We build vacuum furnaces and coating chambers, and buying in high-vacuum pumps now costs us too much money and lead time. We want our own finned turbomolecular pump, without its controller, which we already have.

1. Volume is 300 a year. One complete pump may cost us €4,500 to make.
2. It pumps at least 500 L/s of nitrogen, rated at the open flange, and reaches 1e-7 mbar after its inlet has been baked at 100 °C.
3. The inlet faces up and is an ISO-K160 flange, held by claws. The outlet is a KF40 flange on the side. M5 screws dropped in the chamber must not reach the rotor.
4. The backing pump is small. With gas flowing, outlet pressure can rise to 2.5 mbar.
5. Our controller gives three phases at up to 60 V, 5 A and 400 Hz through a round six-pin plug with an M22 x 1 ring, and trips on a thermistor. Full speed within 5 minutes.
6. Height to the top of the inlet seal is at most 440 mm. The pump, without plug and hoses, fits in a bay 330 mm square. Mass is at most 30 kg.
7. It stands upright, within 3 degrees, on a frame with four M8 screws on a 138 mm square. It must stay on the frame if the rotor seizes within 10 ms.
8. It runs day and night. Customers service it once a year, without taking it off the chamber or the frame.
9. Rooms are at 5 to 35 °C; gases are clean and not corrosive. Cooling water is there if you want it: 1 to 2 L/min, up to 25 °C, 2 bar, G1/8 fittings. If it stops while no gas is flowing, the pump must keep running.
10. After a stop, operators let air in by hand at the pump.

---

**What the inlet and the controller fix**

A two-pole motor at 400 Hz turns at about 24,000 rpm, so speed is settled and rotor diameter is not. The inlet narrows to 150 mm, or 177 cm². Nitrogen enters such an opening at 11.8 L/s per cm², or 2,085 L/s, so the blades must keep about a quarter of what arrives.

A rotor of 148 mm would pass through the inlet and give a plain straight housing. I choose 182 mm, in a barrel wider than the neck. Its tips run at π x 0.182 x 400 = 229 m/s. The small rotor would have 0.62 of the blade area and 0.81 of the tip speed, so about half the pumping speed.

**Upright, with the motor inside the rotor**

A horizontal rotor with a blade stack on each side of the inlet would balance its own gas forces. Two stacks of 106 mm and a 150 mm inlet make 362 mm before any bearing, and the bay is 330 mm. So there is one vertical stack.

At 2.5 mbar a molecule travels about 0.03 mm between collisions, far less than the gaps between blade rows, and blades alone stop compressing. A drag stage must follow: a smooth drum turning between grooved sleeves. Gas goes down 120 mm of grooves outside the drum and up 105 mm inside it. End to end, the second length would raise the pump from 399 to 504 mm. The drum also leaves room for the motor and upper bearing inside the rotor.

The motor runs in the fore-vacuum. Outside it, the 17 mm shaft would need a rubbing seal at 21 m/s. Now every seal to air is static.

**Blades that stay on, stators that come in halves**

There are seven rotor rows and six stator rows. The upper rotor blades are long and steep, 66 degrees at the root and 33 at the tip, for speed. The lowest are short and flat, 26 to 19 degrees, for compression.

The rotor is one piece of 7075-T6, milled on five axes. Spin puts about 2,810 x 180² = 91 MPa of hoop stress in the drum. The worst place is estimated at 160 MPa. That the rotor bears this for years isn't shown: fatigue at its tapped holes and creep when warm must still be worked out. The drum grows about 0.12 mm in radius with speed and heat, so the outer drag gap is 0.45 mm at rest and the inner 0.35 mm.

The rotor is balanced in its own bearings and then stays on. The stators therefore slide in from the side as half rings. They are 0.8 mm 5052 sheet, stamped: 3,600 halves a year pay for tools, and milled ones would strain the cost aim. Turned spacers set the pitch. A shim under the rotor centres the rows, with at least 1.2 mm between them.

**Ball bearings on rubber**

Magnetic bearings need no lubricant, but they and their electronics would take too much of €4,500. I use hybrid ball bearings, 6002 below and 6004 above. Grease would tie yearly service to the bearings; oil can be changed in place, and an upright pump allows it.

Rubber rings carry both bearings, with 0.1 mm of radial travel before metal meets metal. The first two critical speeds should lie under 19,000 rpm and the third above 31,000, an estimate still to be tested. A 70 N wave spring takes out the play.

Oil enters the hollow shaft's foot, climbs its spinning bore and leaves by two 2 mm jets over the upper bearing. A slinger throws it clear of the motor gap, and it returns mainly through the lower bearing to a clear polysulfone sump. A disc and a labyrinth keep it from the rotor.

**Heat: water for work, fins for idling**

With gas flowing I expect about 180 W. The finned skin sheds perhaps 2 W/K, which would mean 90 K over a 35 °C room. Water adds at least 4 W/K, which should hold the base under 70 °C. Two 8.8 mm bores meet in a V inside the solid base plate, so no joint lies between water and vacuum. Idling takes about 70 W, or 35 K on the fins alone. Ten grooves, 11 mm deep, raise the body's outer surface from 0.10 to 0.25 m².

Base and body are 6061. In steel they would add about 18 kg and break the mass limit.

**A housing that clamps the stack**

The housing sees high vacuum and baking, so it is 304L: four turned rings, TIG-welded from inside, then bored and faced. Eight M8 screws press its inner nose on the spacers with about 40 kN. Its flange stays 0.5 mm off the body, and an O-ring seals on its spigot, so errors in stack height reach neither clamp nor seal.

**When the rotor seizes**

The rotor carries about 25 N·m·s. Stopped in 10 ms, that is 2.5 kN·m, or 6.4 kN on each leg, 98 mm from the axis. Over a 70 mm leg this makes 448 N·m. Tipping on a rim 17 mm from its stud, the leg pulls with 26 kN. That is 168 MPa in an M16 stud; an M8 stud would see 720 MPa.

**Making and buying**

Body, base, column, spacers, drag stators and small spindle parts are turned, then drilled or milled. This suits 300 a year and asks for round shapes, stock drills and grooves open at both ends. The shaft's seats and the upper bearing sleeve's bore are ground. The inlet screen is laser-cut. Motor, bearings, spring, socket, seals, screws, centring rings and clamp are bought.

**Order of assembly**

1. Fit legs, motor column and socket to the base.
2. Fit the lower seat, then the shaft with cage, slinger and upper bearing.
3. Add sleeve, thrower and upper seat; from below, lower bearing, pickup nut, cap and feed cup.
4. Screw on the body. Drop in the drag stators, the first spacer, the shim and the warmed rotor. Balance it.
5. Build stators and spacers upward, and bolt the housing down.
6. Fit sump, plugs, vent screw, outlet, screen and label.

**Check against the brief**

1. Cost: not costed; prices for 300 a year, with assembly and balancing, must be summed against the €4,500. Ball bearings and stamped stators serve it; the milled rotor is the dearest choice.
2. Speed: to be tested; estimated at 580 L/s bare, which the pump's name rounds to 600, and 515 L/s with the screen. Pressure: to be tested; estimated at 5e-8 mbar.
3. Flanges: met, to standard sizes: 180 mm across at the inlet, 55 mm at the outlet. Screws: met; the screen's holes are 4.3 mm across flats.
4. Outlet at 2.5 mbar: to be tested.
5. Plug: met for the M22 x 1 ring and six pins; their pattern and wiring have yet to be matched to the controller's plug. Thermistor: missed, as its trip point is still to be found by test. Run-up: to be tested; 400 W at full speed is 0.16 N·m, and 25 / 0.16 = 156 s before losses.
6. Height: met, 399 mm. Bay: met, 298 x 236 mm over the clamp's wing nut and the socket. Mass: met, about 25 kg.
7. Feet: met, M8 threads on a 138 mm square. Tilt: to be tested at 3 degrees with the least oil; the well's floor slopes 4.5 degrees, so oil should still run back. Seizure: to be tested; soft 304 yields near 205 MPa and would leave the studs little in hand, so they are class A2-70, which yields at 450 MPa, 2.7 times the load. Each foot's M8 screw must hold 6.4 kN sideways, so the pump's mounting sheet calls for class 8.8 screws, good for about 0.58 x 640 x 36.6 = 13.6 kN.
8. Yearly service: met for the oil, through a drain plug in the sump and a filler in the base's rim. The drain is only 17 mm above the frame, so it needs a shallow tray. Running day and night: not shown; the bearings' life must be calculated, and an endurance run must cover the 8,760 hours between services on one filling of oil.
9. Room and water: to be tested, at full gas load and with the water off.
10. Venting: met after a stop, by a hand screw in the base's rim. Guard against venting too early: missed.

Known trade-offs: the pump works only upright. Below about 6,200 rpm the bearings run on the oil they hold. Taking off the sump means lifting the pump, and new bearings mean factory rebalancing. Without water at full gas load the rotor would pass 120 °C. Before release the motor's thermistor must be chosen to trip short of that, yet let the pump idle without water; its trip point has to be found by test. A pressure difference of about 35 mbar can push the limpest stator into the rotor, so air may enter only after the rotor has stopped. In case someone opens the vent early, its duct must be given a throttle before release, one that keeps every stator well under that at full speed; the bore has to be found by test, and venting will take longer. The model still lacks both changes: the chosen thermistor and the vent throttle.

design.py (build123d, millimetres) builds the pieces and their assembly, and ends with product, the parts list, where each made piece names the folder of its shop programs. Its other words: bodies: what moves as one, the first standing still; joins: how the copies of a body hold; joints: a tree, each at 0 in the pose drawn; after: joints that move first; holds_by: the pair that keeps a setting, or hand, or load; flexible: thin and springy; stops: copies that meet at the end of a range; order: each copy with the way it comes from, and how far; show: about six seconds of the product at work; comes_out: pulls right out; along: threaded on before the wire is fixed; in_place: wound, tied or threaded where it sits; yearly: how many are made in a year; spec: the ratings, loads, sizes and flows of such a product; harnesses: wires and cables with their ends, holds and runs, cut to length; fills: oil, gas, sand, potting or vacuum in a vessel, not drawn. Part 1 of 2:

FILE: design.py
"""Finned compound turbomolecular pump: 600 L/s at 24,000 rpm, ISO-K160 inlet, KF40 outlet, oil-lubricated."""

from collections import namedtuple
from itertools import accumulate
from math import cos, hypot, radians, sin, tan

from build123d import *


# Fits, threads and seals
SLIP, PRESS, SHRINK, EDGE, FINE_PITCH = 0.08, 0.04, 0.09, 0.5, 1
PITCH = {3: 0.5, 4: 0.7, 5: 0.8, 6: 1, 8: 1.25, 12: 1.75, 16: 2}
CLEAR = {3: 3.4, 4: 4.5, 5: 5.5, 6: 6.6, 8: 9}
Tap = namedtuple("Tap", "d depth")
Seal = namedtuple("Seal", "bore cord")
HOUSING_SEAL, BASE_SEAL, SUMP_SEAL, STUB_SEAL = Seal(197, 3), Seal(178, 3), Seal(72, 3), Seal(42, 3)
SOCKET_SEAL, VENT_SEAL, PLUG_SEAL = Seal(18, 2), Seal(9, 2), Seal(8.5, 1.5)
VENT_GLAND = Seal(VENT_SEAL.bore + 1, VENT_SEAL.cord)  # the ring hugs this groove's inner wall, and stays there when the screw is open
LOCK = {4: (4.3, 7, 0.5), 5: (5.3, 9, 0.6), 6: (6.4, 10, 0.7)}  # bore, outside and thickness of lock washers, without their serrations
GLAND = {4: (5, 2.8), 3: (4, 2.25), 2: (2.7, 1.5), 1.5: (2, 1.15)}  # cord: width and depth of its groove

# Legs, base plate and finned body
LEG_D, LEG_H, LEG_SQUARE = 34, 70, 138
LEG_TAP, LEG_STUD, FOOT_TAP, SPANNER_PCD, SPANNER_HOLE = Tap(16, 24), 45, Tap(8, 16), 22, (5, 6)
BODY_D, BODY_H, BASE_T, BASE_CHAMFER = 236, 138, 38, 6
BODY_BORE, SPIGOT_H, EARTH_TAP = 174, 3, Tap(5, 10)
BODY_PCD, BODY_SCREWS, BODY_TAP, BODY_CBORE = 198, 8, Tap(8, 16), (14, 11)
FIN_ROOT, FIN_T, FOOT_BAND = 214, 5, 8
FIN_GAPS = [5] * 7 + [10] * 3
FIN_GROOVES = list(zip(accumulate([gap + FIN_T for gap in FIN_GAPS], initial=FOOT_BAND), FIN_GAPS))
Z_BODY = LEG_H + BASE_T
FLANGE_GAP = 0.5  # the housing's screws clamp the spacer stack, so its flange stays clear of the body
Z_DECK, Z_FLANGE = Z_BODY + SPIGOT_H, Z_BODY + BODY_H + FLANGE_GAP

# Welded housing
FLANGE_T, FLANGE_PCD, FLANGE_SCREWS, FLANGE_TAP, JACK_D = 17, 218, 8, Tap(8, 15), 6
FLANGE_SPIGOT, FLANGE_SPIGOT_H, SEAL_LAND, LEAD_IN, BARREL_SUNK = 202, 9, 2, (1.5, 4), 3
BARREL_D, BARREL_BORE, NECK_D, NECK_BORE, NECK_LIP = 196, 190, 164, 156, 160
Z_BARREL, Z_SHOULDER, Z_NECK, Z_INLET = Z_FLANGE + FLANGE_T - BARREL_SUNK, 357, 367, 394
NOSE_H, NOSE_STEP, LEDGE_BORE = 4, 1, 150  # the barrel's nose bears on the spacer stack
ISO_D, ISO_T, ISO_RECESS, CLAW_GROOVE, CLAW_DEPTH, RIM_GROOVE = 180, 12, 153, (165, 175), 2, 3  # ISO-K160
ISO_SEAL, RING_WEB, RING_LIP = Seal(155, 5.3), 3.9, 2
SCREEN_D, SCREEN_SUNK, SCREEN_T, MESH_D, MESH_PITCH, MESH_AF = 152.6, 8, 0.6, 143, 5, 4.3
WIRE_D, WIRE_RING_D, WIRE_ARC, EAR_R, EAR_L, EAR_ANGLE = 1.5, ISO_RECESS, 340, 3, 5, -60
LABEL_H, LABEL_T, LABEL_ARC, LABEL_FROM, Z_LABEL = 78, 0.3, 115, -149, 273

# Foreline port, KF40
Z_PORT, PORT_FLAT, PORT_POCKET, PORT_CORNER, PORT_BORE = 155, 103, 64, 9, 36
FOOT_W, FOOT_D, FOOT_T, FOOT_HOLES, STUB_TAP, STUB_D, STUB_L = 58, 76, 8, 46, Tap(5, 10), 42, 31
KF_D, KF_RIM, KF_TAPER, KF_RECESS, KF_DEPTH, KF_SEAL = 55, 3, 15, 41.2, 2.5, Seal(42, 5)
CLAMP_D, CLAMP_BORE, CLAMP_ROOT, CLAMP_W, CLAMP_REACH, CLAMP_LUG, CLAMP_PIVOT, CLAMP_PIN = 70, 47, 59.5, 18, 41, 8, -11, 4

# Vent screw, electrical socket and water ports in the rim of the base
Z_RIM = 87
VENT_ANGLE, VENT_FACE, VENT_SPOT, KNOB_D, KNOB_H, KNOB_EDGE = -152, 116.5, 18, 17, 9, 0.8
VENT_TAP, VENT_SHANK, VENT_NECK, VENT_NECK_L, VENT_FLAT, VENT_DUCT, VENT_DUCT_L, VENT_RISER_D = Tap(6, 15), 12, 4.6, 2, 1.5, 5, 38, 3
SOCKET_ANGLE, SOCKET_FACE, SOCKET_D, SOCKET_L = 165, 115, 22, 34
SOCKET_W, SOCKET_T, SOCKET_HOLES, SOCKET_TAP, LEAD_BORE, PIN_CIRCLE, PIN_L = 28, 3, 22, Tap(3, 8), 14, 7, 4
GROMMET_HOLE, GROMMET_WALL = 10, 5
WATER_TAP, WATER_PITCH, WATER_BORE, WATER_SPOT, WATER_SUNK = Tap(9.728, 10), 0.907, 8.8, 16, 3  # G1/8 port, ISO 1179-1
WATER_ANGLE, WATER_SPREAD, WATER_MEET, WATER_L, WATER_POINT = 108, 20, 52, 66, 1.6

# Blade stages from the bottom up: rotor rows of one kind, and the stator under each
Stage = namedtuple("Stage", "rows root height blades twist gap vanes angle")  # twist: the blades' slope at root and tip
LOWER = Stage(rows=2, root=134, height=4, blades=36, twist=(26, 19), gap=6, vanes=28, angle=20)
MIDDLE = Stage(rows=2, root=110, height=6, blades=32, twist=(42, 29), gap=7.5, vanes=30, angle=37)
UPPER = Stage(rows=2, root=62, height=16, blades=16, twist=(66, 33), gap=13.5, vanes=17, angle=45)
STAGES = [stage for stage in (LOWER, MIDDLE, UPPER) for _ in range(stage.rows)]
ROTOR_D, BLADE_T, BLADE_GAP, HUB_STEP = 182, 0.8, 1.2, 10
STATOR_D, STATOR_T, STATOR_RIM, SPOKES, LANCE_PLAY, VANE_ARC, SPLIT, BEND_K = 187.2, 0.8, 3.5, (1.2, 2.4), 0.05, 178, 0.3, 0.38
SPACER_D, SPACER_BORE, SPACER_STEP, SPACER_LIP, SPACER_VENT = BARREL_BORE - 0.2, 184, 187.3, 2, 2
Z_STACK = Z_SHOULDER - NOSE_H - sum(stage.height + stage.gap for stage in STAGES)
*STATOR_Z, Z_STACK_TOP = accumulate([stage.height + stage.gap for stage in STAGES], initial=Z_STACK)

# Drag stage: gas goes down left-hand grooves outside a smooth drum, and up right-hand grooves inside it
DRUM_D, DRUM_BORE, DRAG_GAP, INNER_GAP = 150, 136, 0.45, 0.35  # the running drum grows 0.12 toward the outer stator
DRAG_BORE, DRAG_D, DRAG_H, DRAG_COLLAR, DRAG_SKIRT = DRUM_D + 2 * DRAG_GAP, 164, 120, 8, 10
DRAG_STARTS, DRAG_LEAD, DRAG_WIDTH, DRAG_DEPTH, DRAG_RUN_OUT = 24, 200, 6, 3, 7
INNER_D, INNER_BORE, INNER_H, INNER_FOOT, INNER_FOOT_T, DRAG_PIN, DRAG_PIN_L, WEEP_D = DRUM_BORE - 2 * INNER_GAP, 124, 118, 159, 6, 3, 10, 1.5
DRAG_ROOT, INNER_ROOT = DRAG_BORE + 2 * DRAG_DEPTH, INNER_D - 2 * DRAG_DEPTH
Z_DRAG_TOP = Z_STACK - LOWER.height - LOWER.gap + STATOR_T
Z_DRAG, Z_LEDGE = Z_DRAG_TOP - DRAG_H, Z_DRAG_TOP - DRAG_COLLAR

# Spindle
Bearing = namedtuple("Bearing", "bore d width inner outer")
LOW_BEARING, TOP_BEARING = Bearing(15, 32, 9, 20.4, 21), Bearing(20, 42, 12, 27, 27.6)  # 6002, 6004
JOURNAL_OVER, SLIDE, SEAT_PLAY, DAMPER_CORD, DAMPER_GROOVE, LOW_DAMPERS, TOP_DAMPERS = 0.01, 0.02, 0.2, 2, (2.5, 1.7), (2.5, 6.5), (3.5, 9)
THRUST_RING, THRUST_GAP, SLEEVE_RING, SLEEVE_STEP, SLEEVE_PLAY = Seal(29, 1.5), 1.2, Seal(42, 1.5), 1, 0.3
WELL_D, WELL_FLOOR, WELL_DISH, SEAT_SPIGOT, SEAT_D, SEAT_T, SEAT_H, SEAT_PCD, LIP_D = 80, 9, 1.5, 42, 62, 9, 16, 52, 27
Z_LOW_BEARING, Z_MOTOR, Z_SLINGER, Z_TOP_BEARING, Z_COLUMN_TOP, Z_JET, Z_THROWER, Z_HUB, Z_NUT = 64, 172, 235, 240, 243, 254.5, 257.5, 268, 294
CAP_T, CAP_SCREW, Z_SEAT = 5, 4, LEG_H - SEAT_T
COLUMN_D, COLUMN_BORE, COLUMN_MOUTH, COLUMN_FOOT, COLUMN_FOOT_T, COLUMN_PCD, COLUMN_TAP = 94, 72, 78, 119, 10, 107, Tap(6, 12)
GUTTER, GUTTER_DEPTH, SHELF_D, SHELF_DEPTH, CHANNEL_W, CHANNEL_END, CHANNEL_ANGLE = (COLUMN_FOOT, 156), 11, 169, 7, 10, 70, 45
BREATHER_D, BREATHER_H, MOTOR_PIN, MOTOR_PIN_L = 5, 40, 4, 12
TOP_PCD, TOP_TAP, TOP_T, TOP_BOSS, TOP_H, SPRING_H, OIL_ROOM, OIL_ROOM_H, SLEEVE_D, SLEEVE_H = 86, Tap(4, 10), 6, 57, 26.5, 5, 35, 21, 47, 19.5
THROWER_D, THROWER_T, THROWER_HUB, SHIM_T, LABYRINTH_GAP, LABYRINTH_GROOVE, LABYRINTH = 33, 2, 22, 0.5, 0.4, 1.1, (22.1, 24.3)
MOTOR_D, MOTOR_L, MOTOR_END, CAGE_D, CAGE_BORE, CAGE_END = 76, 40, 16, 40, 24, 6
Z_SHAFT, SHAFT_L, SHAFT_D, COLLAR_D, SHAFT_NECK, TIP_D, TIP_L, TIP_AF = 49, 280, 17, 26, 19, 9, 6, 7
SHAFT_THREAD, FOOT_RELIEF, NUT_RELIEF, OIL_BORE, OIL_BORE_L, OIL_JET, FOOT_CENTRE = 12, 10.4, 9.4, 8, 207, 2, 8
SLINGER_D, SLINGER_T, SLINGER_HUB, SLINGER_BORE, HUB_BORE, HUB_TIGHT = 46, 3, 26, 22, 16, 0.05
LOW_JOURNAL, TOP_JOURNAL = LOW_BEARING.bore + JOURNAL_OVER, TOP_BEARING.bore + JOURNAL_OVER
CAGE_SEAT, SLINGER_SEAT, HUB_SEAT = CAGE_BORE + PRESS, SLINGER_BORE + PRESS, HUB_BORE + HUB_TIGHT
BELL_D, RECESS_D, PULLER_PCD, PULLER_TAP, TRIM_TAP = COLUMN_D + 6, 30, 42, Tap(5, 7), Tap(4, 7)

# Oil sump and feed
SUMP_D, SUMP_H, SUMP_ROUND = 76, 62, 5
SUMP_BORE, SUMP_STEP, SUMP_WELL, SUMP_FLOOR, SUMP_FLANGE, SUMP_FLANGE_T, SUMP_PCD, SUMP_TAP = 66, 18, 46, 5, 104, 10, 91, Tap(5, 10)
LEVELS, LEVEL_MARK, SUMP_WASHER = (30, 37), 0.6, (5.3, 10, 1)
PLUG_TAP, PLUG_L, PLUG_HEAD, PLUG_HEAD_H, PLUG_SPOT = Tap(8, 10), 8, 13, 4, 14
PLUG_ANGLE, FILLER_FACE, DRAIN_FACE, Z_DRAIN = 80, 107, 34, 17
CUP_D, CUP_BORE, CUP_H, CUP_FLOOR, CUP_THREAD, CUP_THREAD_L, CUP_RELIEF, CUP_WINDOW = 32, 24, 36, 4, 28, 6.5, (26.6, 1.5), 6
NOZZLE_D, NOZZLE_BORE, NOZZLE_L = 4, 2.4, 6  # the pickup's lip runs in the oil that wells over the nozzle
PICKUP_D, PICKUP_NUT_D, PICKUP_L, PICKUP_LIP, PICKUP_LIP_T, PICKUP_AF, PICKUP_FLATS, PICKUP_TAP = 12, 19, 37, 4.7, 1.5, 17, 29, Tap(SHAFT_THREAD, 16.5)
Z_SUMP, Z_CAP = LEG_H - SUMP_H, Z_SEAT - CAP_T
Z_CUP = Z_CAP - CUP_H

# Patterns and faces
LEG_AT = GridLocations(LEG_SQUARE, LEG_SQUARE, 2, 2).locations
BODY_AT = PolarLocations(BODY_PCD / 2, BODY_SCREWS, 18).locations
FLANGE_AT = PolarLocations(FLANGE_PCD / 2, FLANGE_SCREWS, 180 / FLANGE_SCREWS).locations
JACK_AT = PolarLocations(FLANGE_PCD / 2, 2).locations
COLUMN_AT = PolarLocations(COLUMN_PCD / 2, 6, SOCKET_ANGLE + 30).locations
SUMP_AT = PolarLocations(SUMP_PCD / 2, 4, SOCKET_ANGLE + 45).locations
SEAT_AT, DRAIN_AT = PolarLocations(SEAT_PCD / 2, 3).locations, PolarLocations(SEAT_PCD / 2, 3, 60).locations
TOP_AT = PolarLocations(TOP_PCD / 2, 4, 45).locations
PULLER_AT, EARTH_AT = PolarLocations(PULLER_PCD / 2, 6).locations, Pos(0, BODY_PCD / 2)
STUB_AT = GridLocations(FOOT_HOLES, FOOT_HOLES, 2, 2).locations
SOCKET_AT = GridLocations(SOCKET_HOLES, SOCKET_HOLES, 2, 2).locations
PIN_AT, SPANNER_AT = PolarLocations(PIN_CIRCLE / 2, 6).locations, PolarLocations(SPANNER_PCD / 2, 2).locations
VENT_RISER = Rot(0, 0, VENT_ANGLE) * Pos(VENT_FACE - VENT_DUCT_L + VENT_RISER_D, 0)
UP, DOWN = (Align.CENTER, Align.CENTER, Align.MIN), (Align.CENTER, Align.CENTER, Align.MAX)


def side(angle, radius, z):
    """A face on the side of the pump, with its z pointing outward."""
    return Rot(0, 0, angle) * Pos(radius, 0, z) * Plane.YZ.location


PORT, VENT, SOCKET = side(0, PORT_FLAT, Z_PORT), side(VENT_ANGLE, VENT_FACE, Z_RIM), side(SOCKET_ANGLE, SOCKET_FACE, Z_RIM)
CLAMP = PORT * Pos(0, 0, STUB_L + RING_WEB / 2)
CLAMP_HINGE, CLAMP_SWING = CLAMP * Pos(CLAMP_REACH, 0), CLAMP * Pos(-CLAMP_REACH, CLAMP_PIVOT)
GROMMET, MOTOR_KEY = side(SOCKET_ANGLE, WELL_D / 2 + GROMMET_WALL, Z_RIM), side(0, COLUMN_D / 2, Z_MOTOR + MOTOR_L / 2)
BREATHER, LEAD_BORE_L = side(45, COLUMN_D / 2, BREATHER_H), SOCKET_FACE - WELL_D / 2 - GROMMET_WALL
FILLER, DRAIN = side(PLUG_ANGLE, FILLER_FACE, Z_RIM), side(PLUG_ANGLE, DRAIN_FACE, Z_DRAIN)
FILLER_L, DRAIN_L = FILLER_FACE - WELL_D / 2 + 1, DRAIN_FACE - SUMP_WELL / 2 + 1
WATER_PORTS = [Rot(0, 0, WATER_ANGLE) * Pos(WATER_MEET, 0) * side(way * WATER_SPREAD, WATER_L, Z_RIM) for way in (-1, 1)]
DRAG_PINS = [side(angle, DRAG_D / 2, INNER_FOOT_T / 2) for angle in (60, 180, 300)]
WEEP = Pos((DRUM_D + DRUM_BORE) / 4, 0, 0)
CUP_WINDOWS = [side(angle, CUP_D / 2, CUP_H - 5) for angle in range(0, 360, 90)]
SPACER_VENTS = [side(angle, SPACER_D / 2, 3.5) for angle in range(45, 360, 90)]
TRIM_HOLES = [side(angle, (LOWER.root - HUB_STEP) / 2, Z_STACK - BLADE_GAP + LOWER.gap / 2 - Z_DRAG) for angle in range(0, 360, 60)]


def half_section(*corners):
    """A sketch to revolve, from (diameter, height) corners."""
    with BuildSketch(Plane.XZ) as sketch:
        with BuildLine():
            Polyline([(d / 2, z) for d, z in corners], close=True)
        make_face()
    return sketch.sketch


def ring(bore, d, z, height, mode=Mode.ADD):
    revolve(half_section((bore, z), (d, z), (d, z + height), (bore, z + height)), Axis.Z, mode=mode)


def recess(bore, d, z, height):
    ring(bore, d, z, height, Mode.SUBTRACT)


def rims(piece, *circles):
    """The round edges at these (diameter, height)."""
    return [edge for edge in piece.edges().filter_by(GeomType.CIRCLE) for d, z in circles
            if abs(edge.radius - d / 2) < 0.005 and (edge.arc_center - Vector(0, 0, z)).length < 0.005]


def tap_drill(tap, pitch=None):
    """Diameter and depth of the hole under a blind thread."""
    pitch = pitch or PITCH[tap.d]
    return round(tap.d - pitch + 0.01, 1), tap.depth + 1.6 * pitch


def tapped(places, tap, face, pitch=None):
    core, depth = tap_drill(tap, pitch)
    with Locations([face * place for place in places]):
        Cylinder(tap.d / 2, tap.depth, align=DOWN, mode=Mode.SUBTRACT)
        Cylinder(core / 2, depth, align=DOWN, mode=Mode.SUBTRACT)


def drilled(places, d, depth, face):
    with Locations([face * place for place in places]):
        Cylinder(d / 2, depth, align=DOWN, mode=Mode.SUBTRACT)


def gland(seal, face):
    """The groove of a face seal."""
    width, depth = GLAND[seal.cord]
    with BuildSketch(Plane(face)) as groove:
        Circle((seal.bore + seal.cord + width) / 2)
        Circle((seal.bore + seal.cord - width) / 2, mode=Mode.SUBTRACT)
    extrude(groove.sketch, -depth, mode=Mode.SUBTRACT)


def above(z):
    return Pos(0, 0, z)


def below(z):
    return Pos(0, 0, z) * Rot(180, 0, 0)


def underside(places):
    return [place * below(0) for place in places]


def damper_grooves(d, heights):
    """The bearings are carried on rubber only, so the rotor passes its critical speeds on the way up"""
    width, depth = DAMPER_GROOVE
    for z in heights:
        recess(0, d + 2 * depth, z - width / 2, width)


def plug_port(face, sunk, length):
    drilled([above(sunk)], PLUG_SPOT, sunk, face)
    drilled([Pos()], *PLUG_TAP, face)
    drilled([Pos()], PLUG_TAP.d - FINE_PITCH, length, face)


def kf_back(d):
    """Thickness of a KF40 flange at this diameter."""
    return KF_RIM + (KF_D - d) / 2 * tan(radians(KF_TAPER))


def make_leg():
    with BuildPart() as leg:
        ring(0, LEG_D, 0, LEG_H)
        chamfer(rims(leg, (LEG_D, 0)), 1)
        tapped([Pos()], LEG_TAP, above(LEG_H))  # for a steel stud that holds in a rotor crash
        tapped([Pos()], FOOT_TAP, below(0))  # M8 for bolting down
        drilled(SPANNER_AT, *SPANNER_HOLE, below(0))  # for a pin spanner
    return leg.part


def make_base_plate():
    deck, vent, socket = BASE_T + SPIGOT_H, above(-LEG_H) * VENT, above(-LEG_H) * SOCKET
    with BuildPart() as base:
        ring(SEAT_SPIGOT, BODY_D, 0, BASE_T)
        ring(SEAT_SPIGOT, BODY_BORE - SLIP, BASE_T, SPIGOT_H)
        revolve(half_section((SEAT_SPIGOT, WELL_FLOOR), (WELL_D, WELL_FLOOR + WELL_DISH), (WELL_D, deck), (SEAT_SPIGOT, deck)),
                Axis.Z, mode=Mode.SUBTRACT)  # the dished floor leads the returning oil through the lower bearing
        chamfer(rims(base, (BODY_D, BASE_T)), BASE_CHAMFER)
        chamfer(rims(base, (BODY_D, 0), (BODY_BORE - SLIP, deck), (WELL_D, deck), (SEAT_SPIGOT, 0)), EDGE)
        recess(*GUTTER, deck - GUTTER_DEPTH, GUTTER_DEPTH)  # gas passes under the drag stators here, and stray oil runs to the well
        with BuildSketch(Plane(above(deck) * Rot(0, 0, CHANNEL_ANGLE))), Locations((CHANNEL_END / 2, 0)):
            SlotCenterToCenter(CHANNEL_END, CHANNEL_W)
        extrude(amount=-GUTTER_DEPTH - 1, mode=Mode.SUBTRACT)
        recess(GUTTER[1], SHELF_D, deck - SHELF_DEPTH, SHELF_DEPTH)  # the vent opens on this dry shelf
        gland(BASE_SEAL, above(BASE_T))
        tapped(COLUMN_AT, COLUMN_TAP, above(deck))
        tapped(LEG_AT, LEG_TAP, below(0))
        tapped([Pos()], EARTH_TAP, EARTH_AT * below(0))  # for the earth lead
        tapped(underside(SUMP_AT), SUMP_TAP, Pos())
        drilled(BODY_AT, CLEAR[BODY_TAP.d], BASE_T, above(BASE_T))
        drilled(underside(BODY_AT), *BODY_CBORE, Pos())
        drilled(SEAT_AT, CAP_SCREW, WELL_FLOOR + WELL_DISH, below(0))  # tapped through
        drilled(DRAIN_AT, CLEAR[CAP_SCREW], WELL_FLOOR + WELL_DISH, below(0))
        with BuildSketch(Plane(socket)):
            Rectangle(BODY_D, BODY_D)
        extrude(amount=BASE_CHAMFER, mode=Mode.SUBTRACT)
        drilled([Pos()], LEAD_BORE, LEAD_BORE_L, socket)
        drilled([Pos()], GROMMET_HOLE, LEAD_BORE_L + GROMMET_WALL + 1, socket)
        gland(SOCKET_SEAL, socket)
        tapped(SOCKET_AT, SOCKET_TAP, socket)
        drilled([above(2)], VENT_SPOT, 2, vent)
        gland(VENT_GLAND, vent)
        tapped([Pos()], VENT_TAP, vent)
        drilled([Pos()], VENT_DUCT, VENT_DUCT_L, vent)
        drilled([VENT_RISER], VENT_RISER_D, Z_DECK - Z_RIM, above(deck))
        plug_port(above(-LEG_H) * FILLER, BODY_D / 2 - FILLER_FACE, FILLER_L)  # oil goes in here from a syringe
        for port in [above(-LEG_H) * face for face in WATER_PORTS]:  # cooling water runs through two bores that meet in a V
            drilled([above(WATER_SUNK)], WATER_SPOT, WATER_SUNK, port)
            drilled([Pos()], *WATER_TAP, port)
            drilled([Pos()], WATER_BORE, WATER_L, port)
            with Locations(port * below(-WATER_L)):
                Cone(WATER_BORE / 2, 0, WATER_POINT, align=UP, mode=Mode.SUBTRACT)
    return base.part


def make_finned_body():
    floor, ledge, port = BODY_H - FLANGE_SPIGOT_H - 1, Z_LEDGE - Z_BODY, above(-Z_BODY) * PORT
    with BuildPart() as body:
        ring(BODY_BORE, BODY_D, 0, BODY_H)
        recess(0, BARREL_BORE, ledge, BODY_H)
        recess(0, FLANGE_SPIGOT, floor, BODY_H)
        chamfer(rims(body, (BODY_D, 0), (BODY_D, BODY_H), (BODY_BORE, 0), (BARREL_BORE, floor)), EDGE)
        chamfer(rims(body, (FLANGE_SPIGOT, BODY_H)), 1.5)
        for z, gap in FIN_GROOVES:
            recess(FIN_ROOT, BODY_D, z, gap)
            chamfer(rims(body, (BODY_D, z), (BODY_D, z + gap)), EDGE)
        with BuildSketch(Plane(port)):
            RectangleRounded(PORT_POCKET, PORT_POCKET, PORT_CORNER)
        extrude(amount=BODY_D / 2 - PORT_FLAT, mode=Mode.SUBTRACT)
        drilled([Pos()], PORT_BORE, PORT_FLAT, port)
        gland(STUB_SEAL, port)
        tapped(STUB_AT, STUB_TAP, port)
        tapped(FLANGE_AT, FLANGE_TAP, above(BODY_H))
        tapped(underside(BODY_AT), BODY_TAP, Pos())
    return body.part


def make_bolt_flange():
    """Its spigot seals in the body, and its mouth leads the spacers into the bore"""
    (width, depth), spigot, foot = GLAND[HOUSING_SEAL.cord], FLANGE_SPIGOT - SLIP, -FLANGE_SPIGOT_H
    with BuildPart() as flange:
        revolve(half_section((BARREL_BORE + 2 * LEAD_IN[0], foot), (spigot, foot), (spigot, 0), (BODY_D, 0), (BODY_D, FLANGE_T),
                             (BARREL_BORE, FLANGE_T), (BARREL_BORE, foot + LEAD_IN[1])), Axis.Z)
        recess(0, BARREL_D + SLIP, FLANGE_T - BARREL_SUNK, BARREL_SUNK)
        recess(FLANGE_SPIGOT - 2 * depth, spigot, foot + SEAL_LAND, width)
        chamfer(rims(flange, (BODY_D, FLANGE_T)), 1)
        chamfer(rims(flange, (BODY_D, 0), (spigot, foot)), EDGE)
        drilled(FLANGE_AT, CLEAR[FLANGE_TAP.d], FLANGE_T, above(FLANGE_T))
        drilled(JACK_AT, JACK_D, FLANGE_T, above(FLANGE_T))  # tapped for jacking screws
    return flange.part


def make_barrel():
    top = Z_SHOULDER - Z_BARREL
    with BuildPart() as barrel:
        ring(BARREL_BORE, BARREL_D, 0, top)
        ring(SPACER_BORE, BARREL_BORE, top - NOSE_H, NOSE_H - NOSE_STEP)
        chamfer(rims(barrel, (BARREL_D, 0)), EDGE)
    return barrel.part


def make_shoulder():
    top, spigot, lip = Z_NECK - Z_SHOULDER, BARREL_BORE - SLIP, NECK_LIP - SLIP
    with BuildPart() as shoulder:
        revolve(half_section((SPACER_BORE, -NOSE_STEP), (spigot, -NOSE_STEP), (spigot, 0), (BARREL_D, 0),
                             (BARREL_D, EDGE), (NECK_D, top), (lip, top), (lip, top + 2), (NECK_BORE, top + 2),
                             (NECK_BORE, top - 3)), Axis.Z)
        chamfer(rims(shoulder, (spigot, -NOSE_STEP), (lip, top + 2)), 0.3)
    return shoulder.part


def make_inlet_flange():
    """ISO-K160, with the mating face at z = 0."""
    foot = Z_NECK - Z_INLET
    with BuildPart() as flange:
        ring(LEDGE_BORE, ISO_D, -ISO_T, ISO_T)
        ring(NECK_BORE, NECK_D, foot, -foot)
        recess(0, ISO_RECESS, -SCREEN_SUNK, SCREEN_SUNK)  # the centring recess runs on down to the ledge for the screen
        recess(0, WIRE_RING_D + WIRE_D, SCREEN_T - SCREEN_SUNK, WIRE_D)
        recess(0, NECK_LIP, foot, 2)
        recess(*CLAW_GROOVE, -ISO_T, CLAW_DEPTH)
        chamfer(rims(flange, (ISO_D, 0), (ISO_D, -ISO_T)), 1)
        with Locations(above(-ISO_T / 2)):
            Torus(ISO_D / 2, RIM_GROOVE / 2, mode=Mode.SUBTRACT)
    return flange.part


def mesh_rows():
    """The middles of the screen's holes, row by row."""
    reach = range(-MESH_D // MESH_PITCH, MESH_D // MESH_PITCH)
    rows = [[((i + j % 2 / 2) * MESH_PITCH, j * MESH_PITCH * sin(radians(60))) for i in reach] for j in reach]
    return [kept for row in rows if (kept := [at for at in row if hypot(*at) < MESH_D / 2])]


def make_inlet_screen():
    hole = RegularPolygon(MESH_AF / 2, 6, major_radius=False, rotation=30).wire()
    with BuildPart() as screen:
        mesh = Face(Wire.make_circle(SCREEN_D / 2), [Pos(at) * hole for row in mesh_rows() for at in row])
        extrude(mesh, SCREEN_T, clean=False)
    return screen.part


def make_screen_ring():
    """Both ends turn inward for pliers"""
    with BuildPart() as wire:
        with BuildLine() as path:
            hoop = CenterArc((0, 0), WIRE_RING_D / 2, 0, WIRE_ARC)
            for end, way in ((1, 1), (0, -1)):
                bend = JernArc(hoop @ end, (hoop % end) * way, EAR_R, 90 * way)
                ear = Line(bend @ 1, bend @ 1 + (bend % 1) * EAR_L)
        with BuildSketch(Plane(ear @ 1, z_dir=ear % 1)):
            Circle(WIRE_D / 2)
        sweep(path=path.wire())
    return wire.part


def make_label():
    outside = BARREL_D + 2 * LABEL_T
    with BuildPart() as label:
        revolve(half_section((BARREL_D, 0), (outside, 0), (outside, LABEL_H), (BARREL_D, LABEL_H)), Axis.Z, LABEL_ARC)
    return label.part


def rotor_rows():
    """Each blade row's stage and the height of its underside over the drum's foot."""
    rows = [(LOWER, Z_STACK - LOWER.height)] + [(stage, z + stage.gap) for stage, z in zip(STAGES, STATOR_Z)]
    return [(stage, z - BLADE_GAP - Z_DRAG) for stage, z in rows]


def rotor_hollow():
    """From the drum's foot to the hub"""
    hub = Z_HUB - Z_DRAG
    return [(DRUM_BORE, 0), (DRUM_BORE, DRAG_H - 10), (BELL_D, DRAG_H + 6), (BELL_D, hub - 12), (TOP_BOSS + 8, hub - 12), (TOP_BOSS + 8, hub), (0, hub)]


def rotor_bell():
    """The drag drum, a disc for each blade row, and the hub"""
    with BuildPart() as rotor:
        ring(HUB_BORE, DRUM_D, 0, DRAG_H)
        ring(HUB_BORE, LOWER.root, 0, Z_STACK - BLADE_GAP - Z_DRAG)
        for stage, z in rotor_rows()[1:]:
            ring(HUB_BORE, stage.root - HUB_STEP, z - stage.gap, stage.gap)
            ring(HUB_BORE, stage.root, z, stage.height)
        revolve(half_section((0, 0), *rotor_hollow()), Axis.Z, mode=Mode.SUBTRACT)
        recess(0, RECESS_D, Z_NUT - Z_DRAG, Z_STACK_TOP - Z_NUT)
    return rotor.part


def make_rotor():
    """It turns anticlockwise seen from the inlet, and the blades' upper edges lead"""
    with BuildPart() as rotor:
        add(rotor_bell())
        tapped(PULLER_AT, PULLER_TAP, above(Z_STACK_TOP - BLADE_GAP - Z_DRAG))  # for the puller, and the upper plane's trim weights
        tapped(TRIM_HOLES, TRIM_TAP, Pos())  # for the lower plane's trim weights
        for stage, z in rotor_rows():
            with BuildPart(mode=Mode.PRIVATE) as blade:  # without the cutter's fillet at the root
                for x, angle in zip((stage.root / 2 - 0.5, ROTOR_D / 2 + 0.5), stage.twist):
                    with BuildSketch(Plane.YZ.offset(x)), Locations((0, z + stage.height / 2)):
                        Rectangle(stage.height / sin(radians(angle)), BLADE_T, rotation=angle)
                loft(ruled=True)
                ring(0, ROTOR_D, z, stage.height, Mode.INTERSECT)
            with PolarLocations(0, stage.blades):
                add(blade.part)
    return rotor.part


def vane_window(stage):
    """The inner and outer end, as (x, width), of the window beside a spoke whose edge lies along x."""
    return [(d / 2, d / 2 * tan(radians(VANE_ARC / stage.vanes)) - spoke) for d, spoke in zip((stage.root, ROTOR_D), SPOKES)]


def spoke_angles(stage):
    return [(k + 1) * VANE_ARC / stage.vanes for k in range(stage.vanes)]


def bend_allowance(stage):
    return radians(stage.angle) * (1 + BEND_K) * STATOR_T


def stator_outline(stage):
    with BuildSketch() as outline:
        Circle(STATOR_D / 2)
        Circle(stage.root / 2 - STATOR_RIM, mode=Mode.SUBTRACT)
        split(bisect_by=Plane.ZX.offset(SPLIT / 2))
    return outline.sketch


def stator_half(stage):
    """Half a ring of sheet, with a vane lanced up from each spoke against the slope of the rotor's blades"""
    (x0, w0), (x1, w1) = vane_window(stage)
    hinge, short = Axis((0, 0, 2 * STATOR_T), (-1, 0, 0)), bend_allowance(stage)
    start, end = x0 + LANCE_PLAY, x1 - LANCE_PLAY
    with BuildPart() as vane:
        with BuildSketch(Plane.XZ), Locations(((start + end) / 2, STATOR_T / 2)):
            Rectangle(end - start, STATOR_T)
        revolve(axis=hinge, revolution_arc=stage.angle)
        with BuildSketch(Plane(Pos(hinge.position) * Rot(-stage.angle, 0, 0) * above(-2 * STATOR_T))):
            Polygon((start, 0), (start, short - w0), (end, short - w1), (end, 0), align=None)
        extrude(amount=STATOR_T)
    spokes = [Rot(0, 0, angle) for angle in spoke_angles(stage)]
    with BuildPart() as stator:
        with BuildSketch():
            add(stator_outline(stage))
            with Locations(spokes):
                Polygon((x0, 0), (x0, -w0), (x1, -w1), (x1, 0), align=None, mode=Mode.SUBTRACT)
        extrude(amount=STATOR_T)
        with Locations(spokes):
            add(vane.part)
    return stator.part


def make_lower_stator():
    return stator_half(LOWER)


def make_middle_stator():
    return stator_half(MIDDLE)


def make_upper_stator():
    return stator_half(UPPER)


def spacer(stage, vents=()):
    """It stands on a stator's rim, and its lip comes down round both halves and the spacer below"""
    land = stage.height + stage.gap - STATOR_T
    with BuildPart() as piece:
        ring(SPACER_BORE, SPACER_D, -SPACER_LIP, land + SPACER_LIP)
        recess(0, SPACER_STEP, -SPACER_LIP, SPACER_LIP)
        recess(STATOR_D, SPACER_D, land - SPACER_LIP, SPACER_LIP)
        chamfer(rims(piece, (SPACER_D, land - SPACER_LIP)), EDGE)
        for vent in vents:
            drilled([Pos()], SPACER_VENT, 4, vent)
    return piece.part


def make_lower_spacer():
    return spacer(LOWER, SPACER_VENTS)  # the room behind the stack is pumped through these holes


def make_middle_spacer():
    return spacer(MIDDLE)


def make_upper_spacer():
    return spacer(UPPER)


def drag_screw(core, d, land, height, hand):
    """A multi-start screw with square ribs, each land long along the axis; hand is 1 for right and -1 for left."""
    arc = 360 * land / DRAG_LEAD
    with BuildSketch() as section:
        with PolarLocations(0, DRAG_STARTS):
            Polygon((0, 0), (d, 0), (d, d * tan(radians(arc))), align=None)
        Circle(d / 2, mode=Mode.INTERSECT)
        Circle(core / 2)
    return Solid.extrude_linear_with_rotation(section.face(), (0, 0, 0), (0, 0, height), hand * 360 * height / DRAG_LEAD)


def drag_sleeve():
    """The stack clamps its collar on the body's ledge, which takes its heat"""
    with BuildPart() as sleeve:
        ring(DRAG_BORE, DRAG_D, -DRAG_SKIRT, DRAG_H + DRAG_SKIRT)
        ring(DRAG_BORE, BARREL_BORE - SLIP, DRAG_H - DRAG_COLLAR, DRAG_COLLAR)
        recess(0, DRAG_ROOT + EDGE, -DRAG_SKIRT, DRAG_SKIRT)
        recess(STATOR_D, BARREL_BORE, DRAG_H - SPACER_LIP - EDGE, DRAG_COLLAR)
        recess(0, INNER_FOOT, -DRAG_SKIRT, INNER_FOOT_T)
        chamfer(rims(sleeve, (DRAG_D, -DRAG_SKIRT), (BARREL_BORE - SLIP, DRAG_H - DRAG_COLLAR)), EDGE)
        drilled(DRAG_PINS, DRAG_PIN, DRAG_PIN_L, above(-DRAG_SKIRT))
    return sleeve.part


def make_drag_stator():
    with BuildPart() as stator:
        add(drag_sleeve())
        add(drag_screw(DRAG_BORE - 2, DRAG_ROOT, DRAG_WIDTH, DRAG_H, -1), mode=Mode.SUBTRACT)
    return stator.part


def inner_sleeve():
    """Its foot closes the outer stator's skirt; the gas leaves over its top and down its bore"""
    with BuildPart() as sleeve:
        ring(INNER_BORE, INNER_ROOT - EDGE, 0, INNER_H)
        ring(INNER_BORE, INNER_FOOT + SHRINK, 0, INNER_FOOT_T)
        chamfer(rims(sleeve, (INNER_FOOT + SHRINK, INNER_FOOT_T), (INNER_BORE, 0)), EDGE)
        drilled(DRAG_PINS, DRAG_PIN, DRAG_PIN_L + 1, Pos())
        drilled([WEEP], WEEP_D, INNER_FOOT_T, below(0))
    return sleeve.part


def make_inner_drag_stator():
    start = INNER_FOOT_T + DRAG_RUN_OUT
    with BuildPart() as stator:
        with Locations(above(start)):
            add(drag_screw(INNER_ROOT, INNER_D + 2, DRAG_LEAD / DRAG_STARTS - DRAG_WIDTH, INNER_H - start, 1))
        ring(INNER_BORE, INNER_D, 0, INNER_H, Mode.INTERSECT)
        add(inner_sleeve())
    return stator.part


def make_motor_column():
    top, ledge = Z_COLUMN_TOP - Z_DECK, Z_MOTOR - Z_DECK
    with BuildPart() as column:
        ring(COLUMN_BORE, COLUMN_D, 0, top)
        ring(COLUMN_BORE, COLUMN_FOOT, 0, COLUMN_FOOT_T)
        ring(COLUMN_BORE, WELL_D - SLIP, -SPIGOT_H, SPIGOT_H)
        recess(0, MOTOR_D, ledge, top)
        recess(0, COLUMN_MOUTH, ledge + MOTOR_L, top)
        chamfer(rims(column, (WELL_D - SLIP, -SPIGOT_H), (COLUMN_BORE, -SPIGOT_H), (MOTOR_D, ledge + MOTOR_L), (COLUMN_MOUTH, top)), EDGE)
        drilled(COLUMN_AT, CLEAR[COLUMN_TAP.d], COLUMN_FOOT_T, above(COLUMN_FOOT_T))
        tapped(TOP_AT, TOP_TAP, above(top))
        drilled([Pos()], MOTOR_PIN, MOTOR_PIN_L, above(-Z_DECK) * MOTOR_KEY)
        drilled([Pos()], BREATHER_D, COLUMN_D / 2, BREATHER)  # vents the oily room to the foreline
    return column.part


def shaft_steps():
    """Diameter, start and length of each step from the foot up. The slim lower span keeps the tilting critical under 19,000 rpm"""
    ends = [(0, Z_SHAFT), (SHAFT_THREAD, Z_LOW_BEARING - 1.5), (FOOT_RELIEF, Z_LOW_BEARING + 0.5), (LOW_JOURNAL, Z_LOW_BEARING + LOW_BEARING.width),
            (SHAFT_D, Z_MOTOR - CAGE_END), (CAGE_SEAT, Z_MOTOR + MOTOR_L + CAGE_END), (COLLAR_D, Z_SLINGER), (SLINGER_SEAT, Z_TOP_BEARING - 0.5),
            (TOP_JOURNAL, Z_TOP_BEARING + TOP_BEARING.width), (SHAFT_NECK, Z_THROWER), (HUB_SEAT, Z_NUT - 3), (NUT_RELIEF, Z_NUT + 1),
            (SHAFT_THREAD, Z_SHAFT + SHAFT_L - TIP_L), (TIP_D, Z_SHAFT + SHAFT_L)]
    return [(d, start - Z_SHAFT, end - start) for (_, start), (d, end) in zip(ends, ends[1:])]


def make_shaft():
    """Oil climbs its bore and leaves by two jets over the upper bearing"""
    with BuildPart() as shaft:
        for step in shaft_steps():
            ring(0, *step)
        starts, ends = {d: z for d, z, _ in shaft_steps()}, {d: z + length for d, z, length in shaft_steps()}
        chamfer(rims(shaft, *[(d, starts[d]) for d in (LOW_JOURNAL, CAGE_SEAT)], *[(d, ends[d]) for d in (SLINGER_SEAT, HUB_SEAT, TIP_D)]), 0.4)
        chamfer(rims(shaft, (TOP_JOURNAL, ends[TOP_JOURNAL])), 0.2)
        chamfer(rims(shaft, (SHAFT_THREAD, 0), (SHAFT_THREAD, SHAFT_L - TIP_L)), 0.8)
        drilled([Pos()], OIL_BORE, OIL_BORE_L, below(0))
        Cone(FOOT_CENTRE * tan(radians(30)), 0, FOOT_CENTRE, align=UP, mode=Mode.SUBTRACT)  # it is ground on this centre
        for angle in (0, 180):
            drilled([Pos()], OIL_JET, COLLAR_D / 2, side(angle, COLLAR_D / 2, Z_JET - Z_SHAFT))
        with Locations(above(SHAFT_L)), PolarLocations(TIP_AF / 2 + 1, 2):
            Box(2, TIP_D, TIP_L - 1, align=DOWN, mode=Mode.SUBTRACT)  # a spanner holds it here
    return shaft.part


def make_oil_slinger():
    with BuildPart() as slinger:
        ring(SLINGER_BORE, SLINGER_D, 0, SLINGER_T)
        ring(SLINGER_BORE, SLINGER_HUB, 0, Z_TOP_BEARING - Z_SLINGER)
        chamfer(rims(slinger, (SLINGER_BORE, 0), (SLINGER_D, 0)), EDGE)
    return slinger.part


def make_oil_thrower():
    """Its disc screens the labyrinth from the jets, and flings creeping oil back into the sleeve"""
    with BuildPart() as thrower:
        ring(HUB_SEAT + SLIDE, THROWER_D, 0, THROWER_T)
        ring(HUB_SEAT + SLIDE, THROWER_HUB, 0, Z_HUB - SHIM_T - Z_THROWER)
        chamfer(rims(thrower, (HUB_SEAT + SLIDE, 0), (THROWER_D, THROWER_T)), EDGE)
    return thrower.part


def make_bearing_sleeve():
    """It lies in the upper dampers; the outer ring slides in its oiled bore, under the spring that bears on its lip"""
    with BuildPart() as sleeve:
        ring(OIL_ROOM, SLEEVE_D, 0, SLEEVE_H)
        recess(0, TOP_BEARING.d + SLIDE, 0, TOP_BEARING.width + SPRING_H)
        recess(SLEEVE_RING.bore, SLEEVE_D, SLEEVE_H - SLEEVE_STEP, SLEEVE_STEP)
        chamfer(rims(sleeve, (TOP_BEARING.d + SLIDE, 0), (SLEEVE_D, SLEEVE_H - SLEEVE_STEP)), 0.8)
    return sleeve.part


def make_upper_seat():
    """Its roof closes the oil room with a labyrinth round the thrower's hub"""
    flange, bore = Z_COLUMN_TOP - Z_TOP_BEARING, THROWER_HUB + 2 * LABYRINTH_GAP
    with BuildPart() as seat:
        ring(bore, TOP_BOSS, 0, TOP_H)
        ring(bore, COLUMN_MOUTH - SLIP, 0, flange)
        ring(bore, COLUMN_D, flange, TOP_T)
        recess(0, SLEEVE_D + SEAT_PLAY, 0, SLEEVE_H + SLEEVE_PLAY)
        recess(0, OIL_ROOM, 0, OIL_ROOM_H)
        damper_grooves(SLEEVE_D, TOP_DAMPERS)
        for z in LABYRINTH:
            recess(0, bore + 2 * LABYRINTH_GROOVE, z, LABYRINTH_GROOVE)
        chamfer(rims(seat, (COLUMN_MOUTH - SLIP, 0), (SLEEVE_D + SEAT_PLAY, 0), (TOP_BOSS, TOP_H)), EDGE)
        drilled(TOP_AT, CLEAR[TOP_TAP.d], TOP_T, above(flange + TOP_T))
    return seat.part


def make_lower_seat():
    """The outer ring lies in two dampers, between a thrust ring under the lip and one on the cap"""
    bearing = Z_LOW_BEARING - Z_SEAT
    with BuildPart() as seat:
        ring(LIP_D, SEAT_D, 0, SEAT_T)
        ring(LIP_D, SEAT_SPIGOT - SLIP, 0, SEAT_H)
        recess(0, LOW_BEARING.d + SEAT_PLAY, 0, bearing + LOW_BEARING.width + THRUST_GAP)
        damper_grooves(LOW_BEARING.d, [bearing + z for z in LOW_DAMPERS])
        chamfer(rims(seat, (SEAT_SPIGOT - SLIP, SEAT_H), (LOW_BEARING.d + SEAT_PLAY, 0)), EDGE)
        drilled(SEAT_AT + DRAIN_AT, CLEAR[CAP_SCREW], SEAT_T, above(SEAT_T))
    return seat.part


def make_bearing_cap():
    spigot, top = LOW_BEARING.d + SEAT_PLAY - SLIP, Z_LOW_BEARING - THRUST_GAP - Z_CAP
    with BuildPart() as cap:
        ring(CUP_THREAD, SEAT_D, 0, CAP_T)
        ring(CUP_THREAD, spigot, 0, top)
        chamfer(rims(cap, (spigot, top), (SEAT_D, 0)), 0.3)
        drilled(SEAT_AT + DRAIN_AT, CLEAR[CAP_SCREW], CAP_T, above(CAP_T))
    return cap.part


def make_pickup_nut():
    """It clamps the lower inner ring; the lip at its foot keeps the spinning oil film from falling out"""
    with BuildPart() as nut:
        revolve(half_section((PICKUP_LIP, 0), (PICKUP_D, 0), (PICKUP_D, 13), (PICKUP_NUT_D, 16), (PICKUP_NUT_D, PICKUP_L),
                             (OIL_BORE, PICKUP_L), (OIL_BORE, PICKUP_LIP_T), (PICKUP_LIP, PICKUP_LIP_T)), Axis.Z)
        tapped([Pos()], PICKUP_TAP, above(PICKUP_L), FINE_PITCH)
        with PolarLocations(PICKUP_AF / 2 + 2, 2):
            Box(4, PICKUP_NUT_D, PICKUP_FLATS, align=UP, mode=Mode.SUBTRACT)
    return nut.part


def make_oil_sump():
    """A clear cup: the oil's level and colour are read through it."""
    with BuildPart() as sump:
        ring(0, SUMP_D, 0, SUMP_H)
        ring(0, SUMP_FLANGE, SUMP_H - SUMP_FLANGE_T, SUMP_FLANGE_T)
        recess(0, SUMP_BORE, SUMP_STEP, SUMP_H)
        recess(0, SUMP_WELL, SUMP_FLOOR, SUMP_H)
        fillet(rims(sump, (SUMP_D, 0)), SUMP_ROUND)
        fillet(rims(sump, (SUMP_D, SUMP_H - SUMP_FLANGE_T)), 2)
        chamfer(rims(sump, (SUMP_FLANGE, SUMP_H), (SUMP_BORE, SUMP_H)), EDGE)
        for z in LEVELS:
            recess(SUMP_D - LEVEL_MARK, SUMP_D, z, LEVEL_MARK)  # least and most oil
        gland(SUMP_SEAL, above(SUMP_H))
        drilled(SUMP_AT, CLEAR[SUMP_TAP.d], SUMP_FLANGE_T, above(SUMP_H))
        plug_port(above(-Z_SUMP) * DRAIN, SUMP_D / 2 - DRAIN_FACE + 1, DRAIN_L)
    return sump.part


def make_feed_cup():
    """It hangs in the bearing cap, true to the shaft. Its wall keeps the sump's oil off the pickup, and its nozzle meters the feed"""
    with BuildPart() as cup:
        ring(NOZZLE_BORE, CUP_D, 0, CUP_H)
        ring(CUP_BORE, CUP_THREAD, CUP_H, CUP_THREAD_L)
        recess(CUP_RELIEF[0], CUP_THREAD, CUP_H, CUP_RELIEF[1])
        recess(0, CUP_BORE, CUP_FLOOR, CUP_H)
        ring(NOZZLE_BORE, NOZZLE_D, CUP_FLOOR, NOZZLE_L)
        chamfer(rims(cup, (CUP_D, 0), (CUP_THREAD, CUP_H + CUP_THREAD_L)), EDGE)
        drilled(CUP_WINDOWS, CUP_WINDOW, CUP_D / 4, Pos())  # spent oil leaves here, and a tommy bar tightens the cup
    return cup.part


def make_foreline_stub():
    """KF40 flange on a square foot."""
    with BuildPart() as stub:
        with BuildSketch():
            Rectangle(FOOT_W, FOOT_W)
            Circle(FOOT_D / 2, mode=Mode.INTERSECT)
        extrude(amount=FOOT_T)
        revolve(half_section((0, 0), (STUB_D, 0), (STUB_D, STUB_L - kf_back(STUB_D)), (KF_D, STUB_L - KF_RIM), (KF_D, STUB_L), (0, STUB_L)), Axis.Z)
        recess(0, PORT_BORE, 0, STUB_L)
        recess(0, KF_RECESS, STUB_L - KF_DEPTH, KF_DEPTH)
        drilled(STUB_AT, CLEAR[STUB_TAP.d], FOOT_T, above(FOOT_T))
    return stub.part


def make_vent_screw():
    with BuildPart() as screw:
        ring(0, KNOB_D, 0, KNOB_H)
        ring(0, VENT_TAP.d, -VENT_SHANK, VENT_SHANK)
        recess(VENT_NECK, VENT_TAP.d, -VENT_NECK_L, VENT_NECK_L)
        chamfer(rims(screw, (KNOB_D, KNOB_H), (VENT_TAP.d, -VENT_SHANK)), KNOB_EDGE)
        with Locations((VENT_FLAT, 0, -VENT_NECK_L / 2)):  # air passes along this flat
            Box(2, VENT_TAP.d, VENT_SHANK, align=(Align.MIN, Align.CENTER, Align.MAX), mode=Mode.SUBTRACT)
    return screw.part


# Bought parts
def make_cap_screw(d, length):
    head, key = {3: (5.5, 2.5), 4: (7, 3), 5: (8.5, 4), 6: (10, 5), 8: (13, 6)}[d]
    with BuildPart() as screw:
        ring(0, head, 0, d)
        ring(0, d, -length, length)
        chamfer(rims(screw, (head, d), (d, -length)), d / 10)
        with BuildSketch(Plane.XY.offset(d)):
            RegularPolygon(key / 2, 6, major_radius=False)
        extrude(amount=-0.55 * d, mode=Mode.SUBTRACT)
    return screw.part


def make_plain_ring(bore, d, height):
    with BuildPart() as piece:
        ring(bore, d, 0, height)
    return piece.part


def make_bearing_ring(bore, d, width):
    with BuildPart() as piece:
        ring(bore, d, 0, width)
        chamfer(piece.edges().filter_by(GeomType.CIRCLE), 0.3)
    return piece.part


def make_o_ring(seal):
    with BuildPart() as piece:
        Torus((seal.bore + seal.cord) / 2, seal.cord / 2)
    return piece.part


def make_wave_spring(strip=0.5, squeeze=0.15):
    rise = (SPRING_H - strip) / 2 + squeeze
    waves = [Edge.make_spline([Vector(d / 2, 0, rise * (1 + cos(radians(3 * a))) - squeeze).rotate(Axis.Z, a) for a in range(0, 360, 15)], periodic=True)
             for d in (OIL_ROOM, TOP_BEARING.d - 0.4)]
    with BuildPart() as spring:
        add(Solid.extrude(Face.make_surface_from_curves(*waves), (0, 0, strip)))
    return spring.part


def make_rotor_nut():
    with BuildPart() as nut:
        with BuildSketch():
            RegularPolygon(9, 6, major_radius=False)
            Circle(SHAFT_THREAD / 2, mode=Mode.SUBTRACT)
        extrude(amount=13.8)
        ring(SHAFT_THREAD, 26, 0, 2.5)
    return nut.part


def make_oil_plug():
    with BuildPart() as plug:
        ring(0, PLUG_HEAD, 0, PLUG_HEAD_H)
        gland(PLUG_SEAL, below(0))
        ring(0, PLUG_TAP.d, -PLUG_L, PLUG_L)
        with BuildSketch(Plane.XY.offset(PLUG_HEAD_H)):
            RegularPolygon(2, 6, major_radius=False)
        extrude(amount=-PLUG_HEAD_H, mode=Mode.SUBTRACT)
    return plug.part


def make_motor_stator():
    with BuildPart() as stator:
        ring(CAGE_D + 0.8, MOTOR_D + SHRINK, 0, MOTOR_L)
        chamfer(rims(stator, (MOTOR_D + SHRINK, 0)), EDGE)
        with PolarLocations(MOTOR_D / 2, 4):  # oil drains through these notches, and the pin stands in one
            Cylinder(4, MOTOR_L, align=UP, mode=Mode.SUBTRACT)
        ring(CAGE_D + 4, MOTOR_D - 10, -MOTOR_END, MOTOR_L + 2 * MOTOR_END)  # potted winding
    return stator.part


def make_socket():
    with BuildPart() as socket:
        with BuildSketch():
            RectangleRounded(SOCKET_W, SOCKET_W, 3)
        extrude(amount=SOCKET_T)
        ring(0, SOCKET_D, 0, SOCKET_L)  # M22 x 1 for the plug's ring
        recess(0, SOCKET_D - 4, SOCKET_L - 12, 12)
        with Locations((0, SOCKET_D / 2 - 2, SOCKET_L - 1)):
            Box(2, 2, 11, align=DOWN)  # key for the plug
        drilled(SOCKET_AT, CLEAR[SOCKET_TAP.d], SOCKET_T, above(SOCKET_T))
        with Locations([above(-PIN_L) * place for place in PIN_AT]):
            Cylinder(0.75, SOCKET_L, align=UP)
    return socket.part


def make_grommet():
    waist = GROMMET_WALL + 0.5
    with BuildPart() as grommet:
        revolve(half_section((4, 2), (13, 2), (13, 0), (GROMMET_HOLE, 0), (GROMMET_HOLE, -waist), (GROMMET_HOLE + 1.4, -waist),
                             (GROMMET_HOLE - 2, -waist - 3), (4, -waist - 3)), Axis.Z)
    return grommet.part

def make_centring_ring(lips, seal):
    with BuildPart() as piece:
        ring(lips - 3, lips, -RING_WEB / 2 - RING_LIP, RING_WEB + 2 * RING_LIP)
        ring(lips - 3, seal.bore + 1, -RING_WEB / 2, RING_WEB)
        add(make_o_ring(seal), mode=Mode.SUBTRACT)
    return piece.part


def make_outer_ring():
    bore = ISO_SEAL.bore + 2 * ISO_SEAL.cord - 1
    with BuildPart() as piece:
        ring(bore, 170, -RING_WEB / 2, RING_WEB)
        add(make_o_ring(ISO_SEAL), mode=Mode.SUBTRACT)
    return piece.part


def make_blank_flange():
    with BuildPart() as blank:
        revolve(half_section((0, 0), (KF_D, 0), (KF_D, KF_RIM), (40, kf_back(40)), (0, kf_back(40))), Axis.Z)
        recess(0, KF_RECESS, 0, KF_DEPTH)
    return blank.part


def make_clamp_jaw(way):
    """KF40 clamp: the upper (1) or lower (-1) jaw, hinged at +x, with the lug for the swing bolt at -x."""
    mouth, root, lug = RING_WEB / 2 + kf_back(CLAMP_BORE), RING_WEB / 2 + kf_back(CLAMP_ROOT), CLAMP_LUG if way > 0 else 6 - CLAMP_PIVOT
    with BuildPart() as jaw:
        with BuildSketch():
            Circle(CLAMP_D / 2)
            split(bisect_by=Plane((0, way, 0), z_dir=(0, way, 0)))
            with Locations((-CLAMP_REACH + 4, way * (lug + 1) / 2)):
                Rectangle(20, lug - 1)
            with Locations((CLAMP_REACH - 5, way * 3)):
                Rectangle(10, 4)
            with Locations((CLAMP_REACH, 0)):
                Circle(5)
            Circle(CLAMP_BORE / 2, mode=Mode.SUBTRACT)
            with Locations((CLAMP_REACH, 0), (-CLAMP_REACH, CLAMP_PIVOT)):
                Circle(CLAMP_PIN / 2, mode=Mode.SUBTRACT)
        extrude(amount=CLAMP_W / 2, both=True)
        revolve(half_section((0, -mouth), (CLAMP_BORE, -mouth), (CLAMP_ROOT, -root), (CLAMP_ROOT, root), (CLAMP_BORE, mouth), (0, mouth)),
                Axis.Z, mode=Mode.SUBTRACT)
        with Locations((-CLAMP_REACH - 1, 0)):
            Box(14, CLAMP_D, 6.4, mode=Mode.SUBTRACT)
        with Locations([(CLAMP_REACH + 1, 0, z) for z in ((-6, 6) if way > 0 else (0,))]):
            Box(12.4, 12, 6, mode=Mode.SUBTRACT)
    return jaw.part


def make_swing_bolt():
    with BuildPart() as bolt:
        ring(0, 6, 0, 36)
        Cylinder(5, 6.2, rotation=(0, 90, 0))
        Cylinder(CLAMP_PIN / 2, CLAMP_W, rotation=(0, 90, 0), mode=Mode.SUBTRACT)
    return bolt.part


def make_wing_nut():
    with BuildPart() as nut:
        Cone(6, 4.8, 7.8, align=UP)
        with BuildSketch(Plane.XZ) as wings:
            Polygon((4, 2), (9, 3), (15, 13), (15, 19), (5, 19), (4, 8), align=None)
            fillet(wings.vertices().group_by(Axis.Y)[-1], 2)
            mirror(about=Plane.YZ)
        extrude(amount=1.2, both=True)
        recess(0, 6, 0, 8)
    return nut.part


def stack_places(kind, turns):
    return [Pos(0, 0, z) * Rot(0, 0, turn) for stage, z in zip(STAGES, STATOR_Z) if stage == kind for turn in turns]


if __name__ == "__main__":
    leg, pin = make_leg(), extrude(Circle(CLAMP_PIN / 2), CLAMP_W / 2, both=True)
    lower_stator, middle_stator, upper_stator = make_lower_stator(), make_middle_stator(), make_upper_stator()
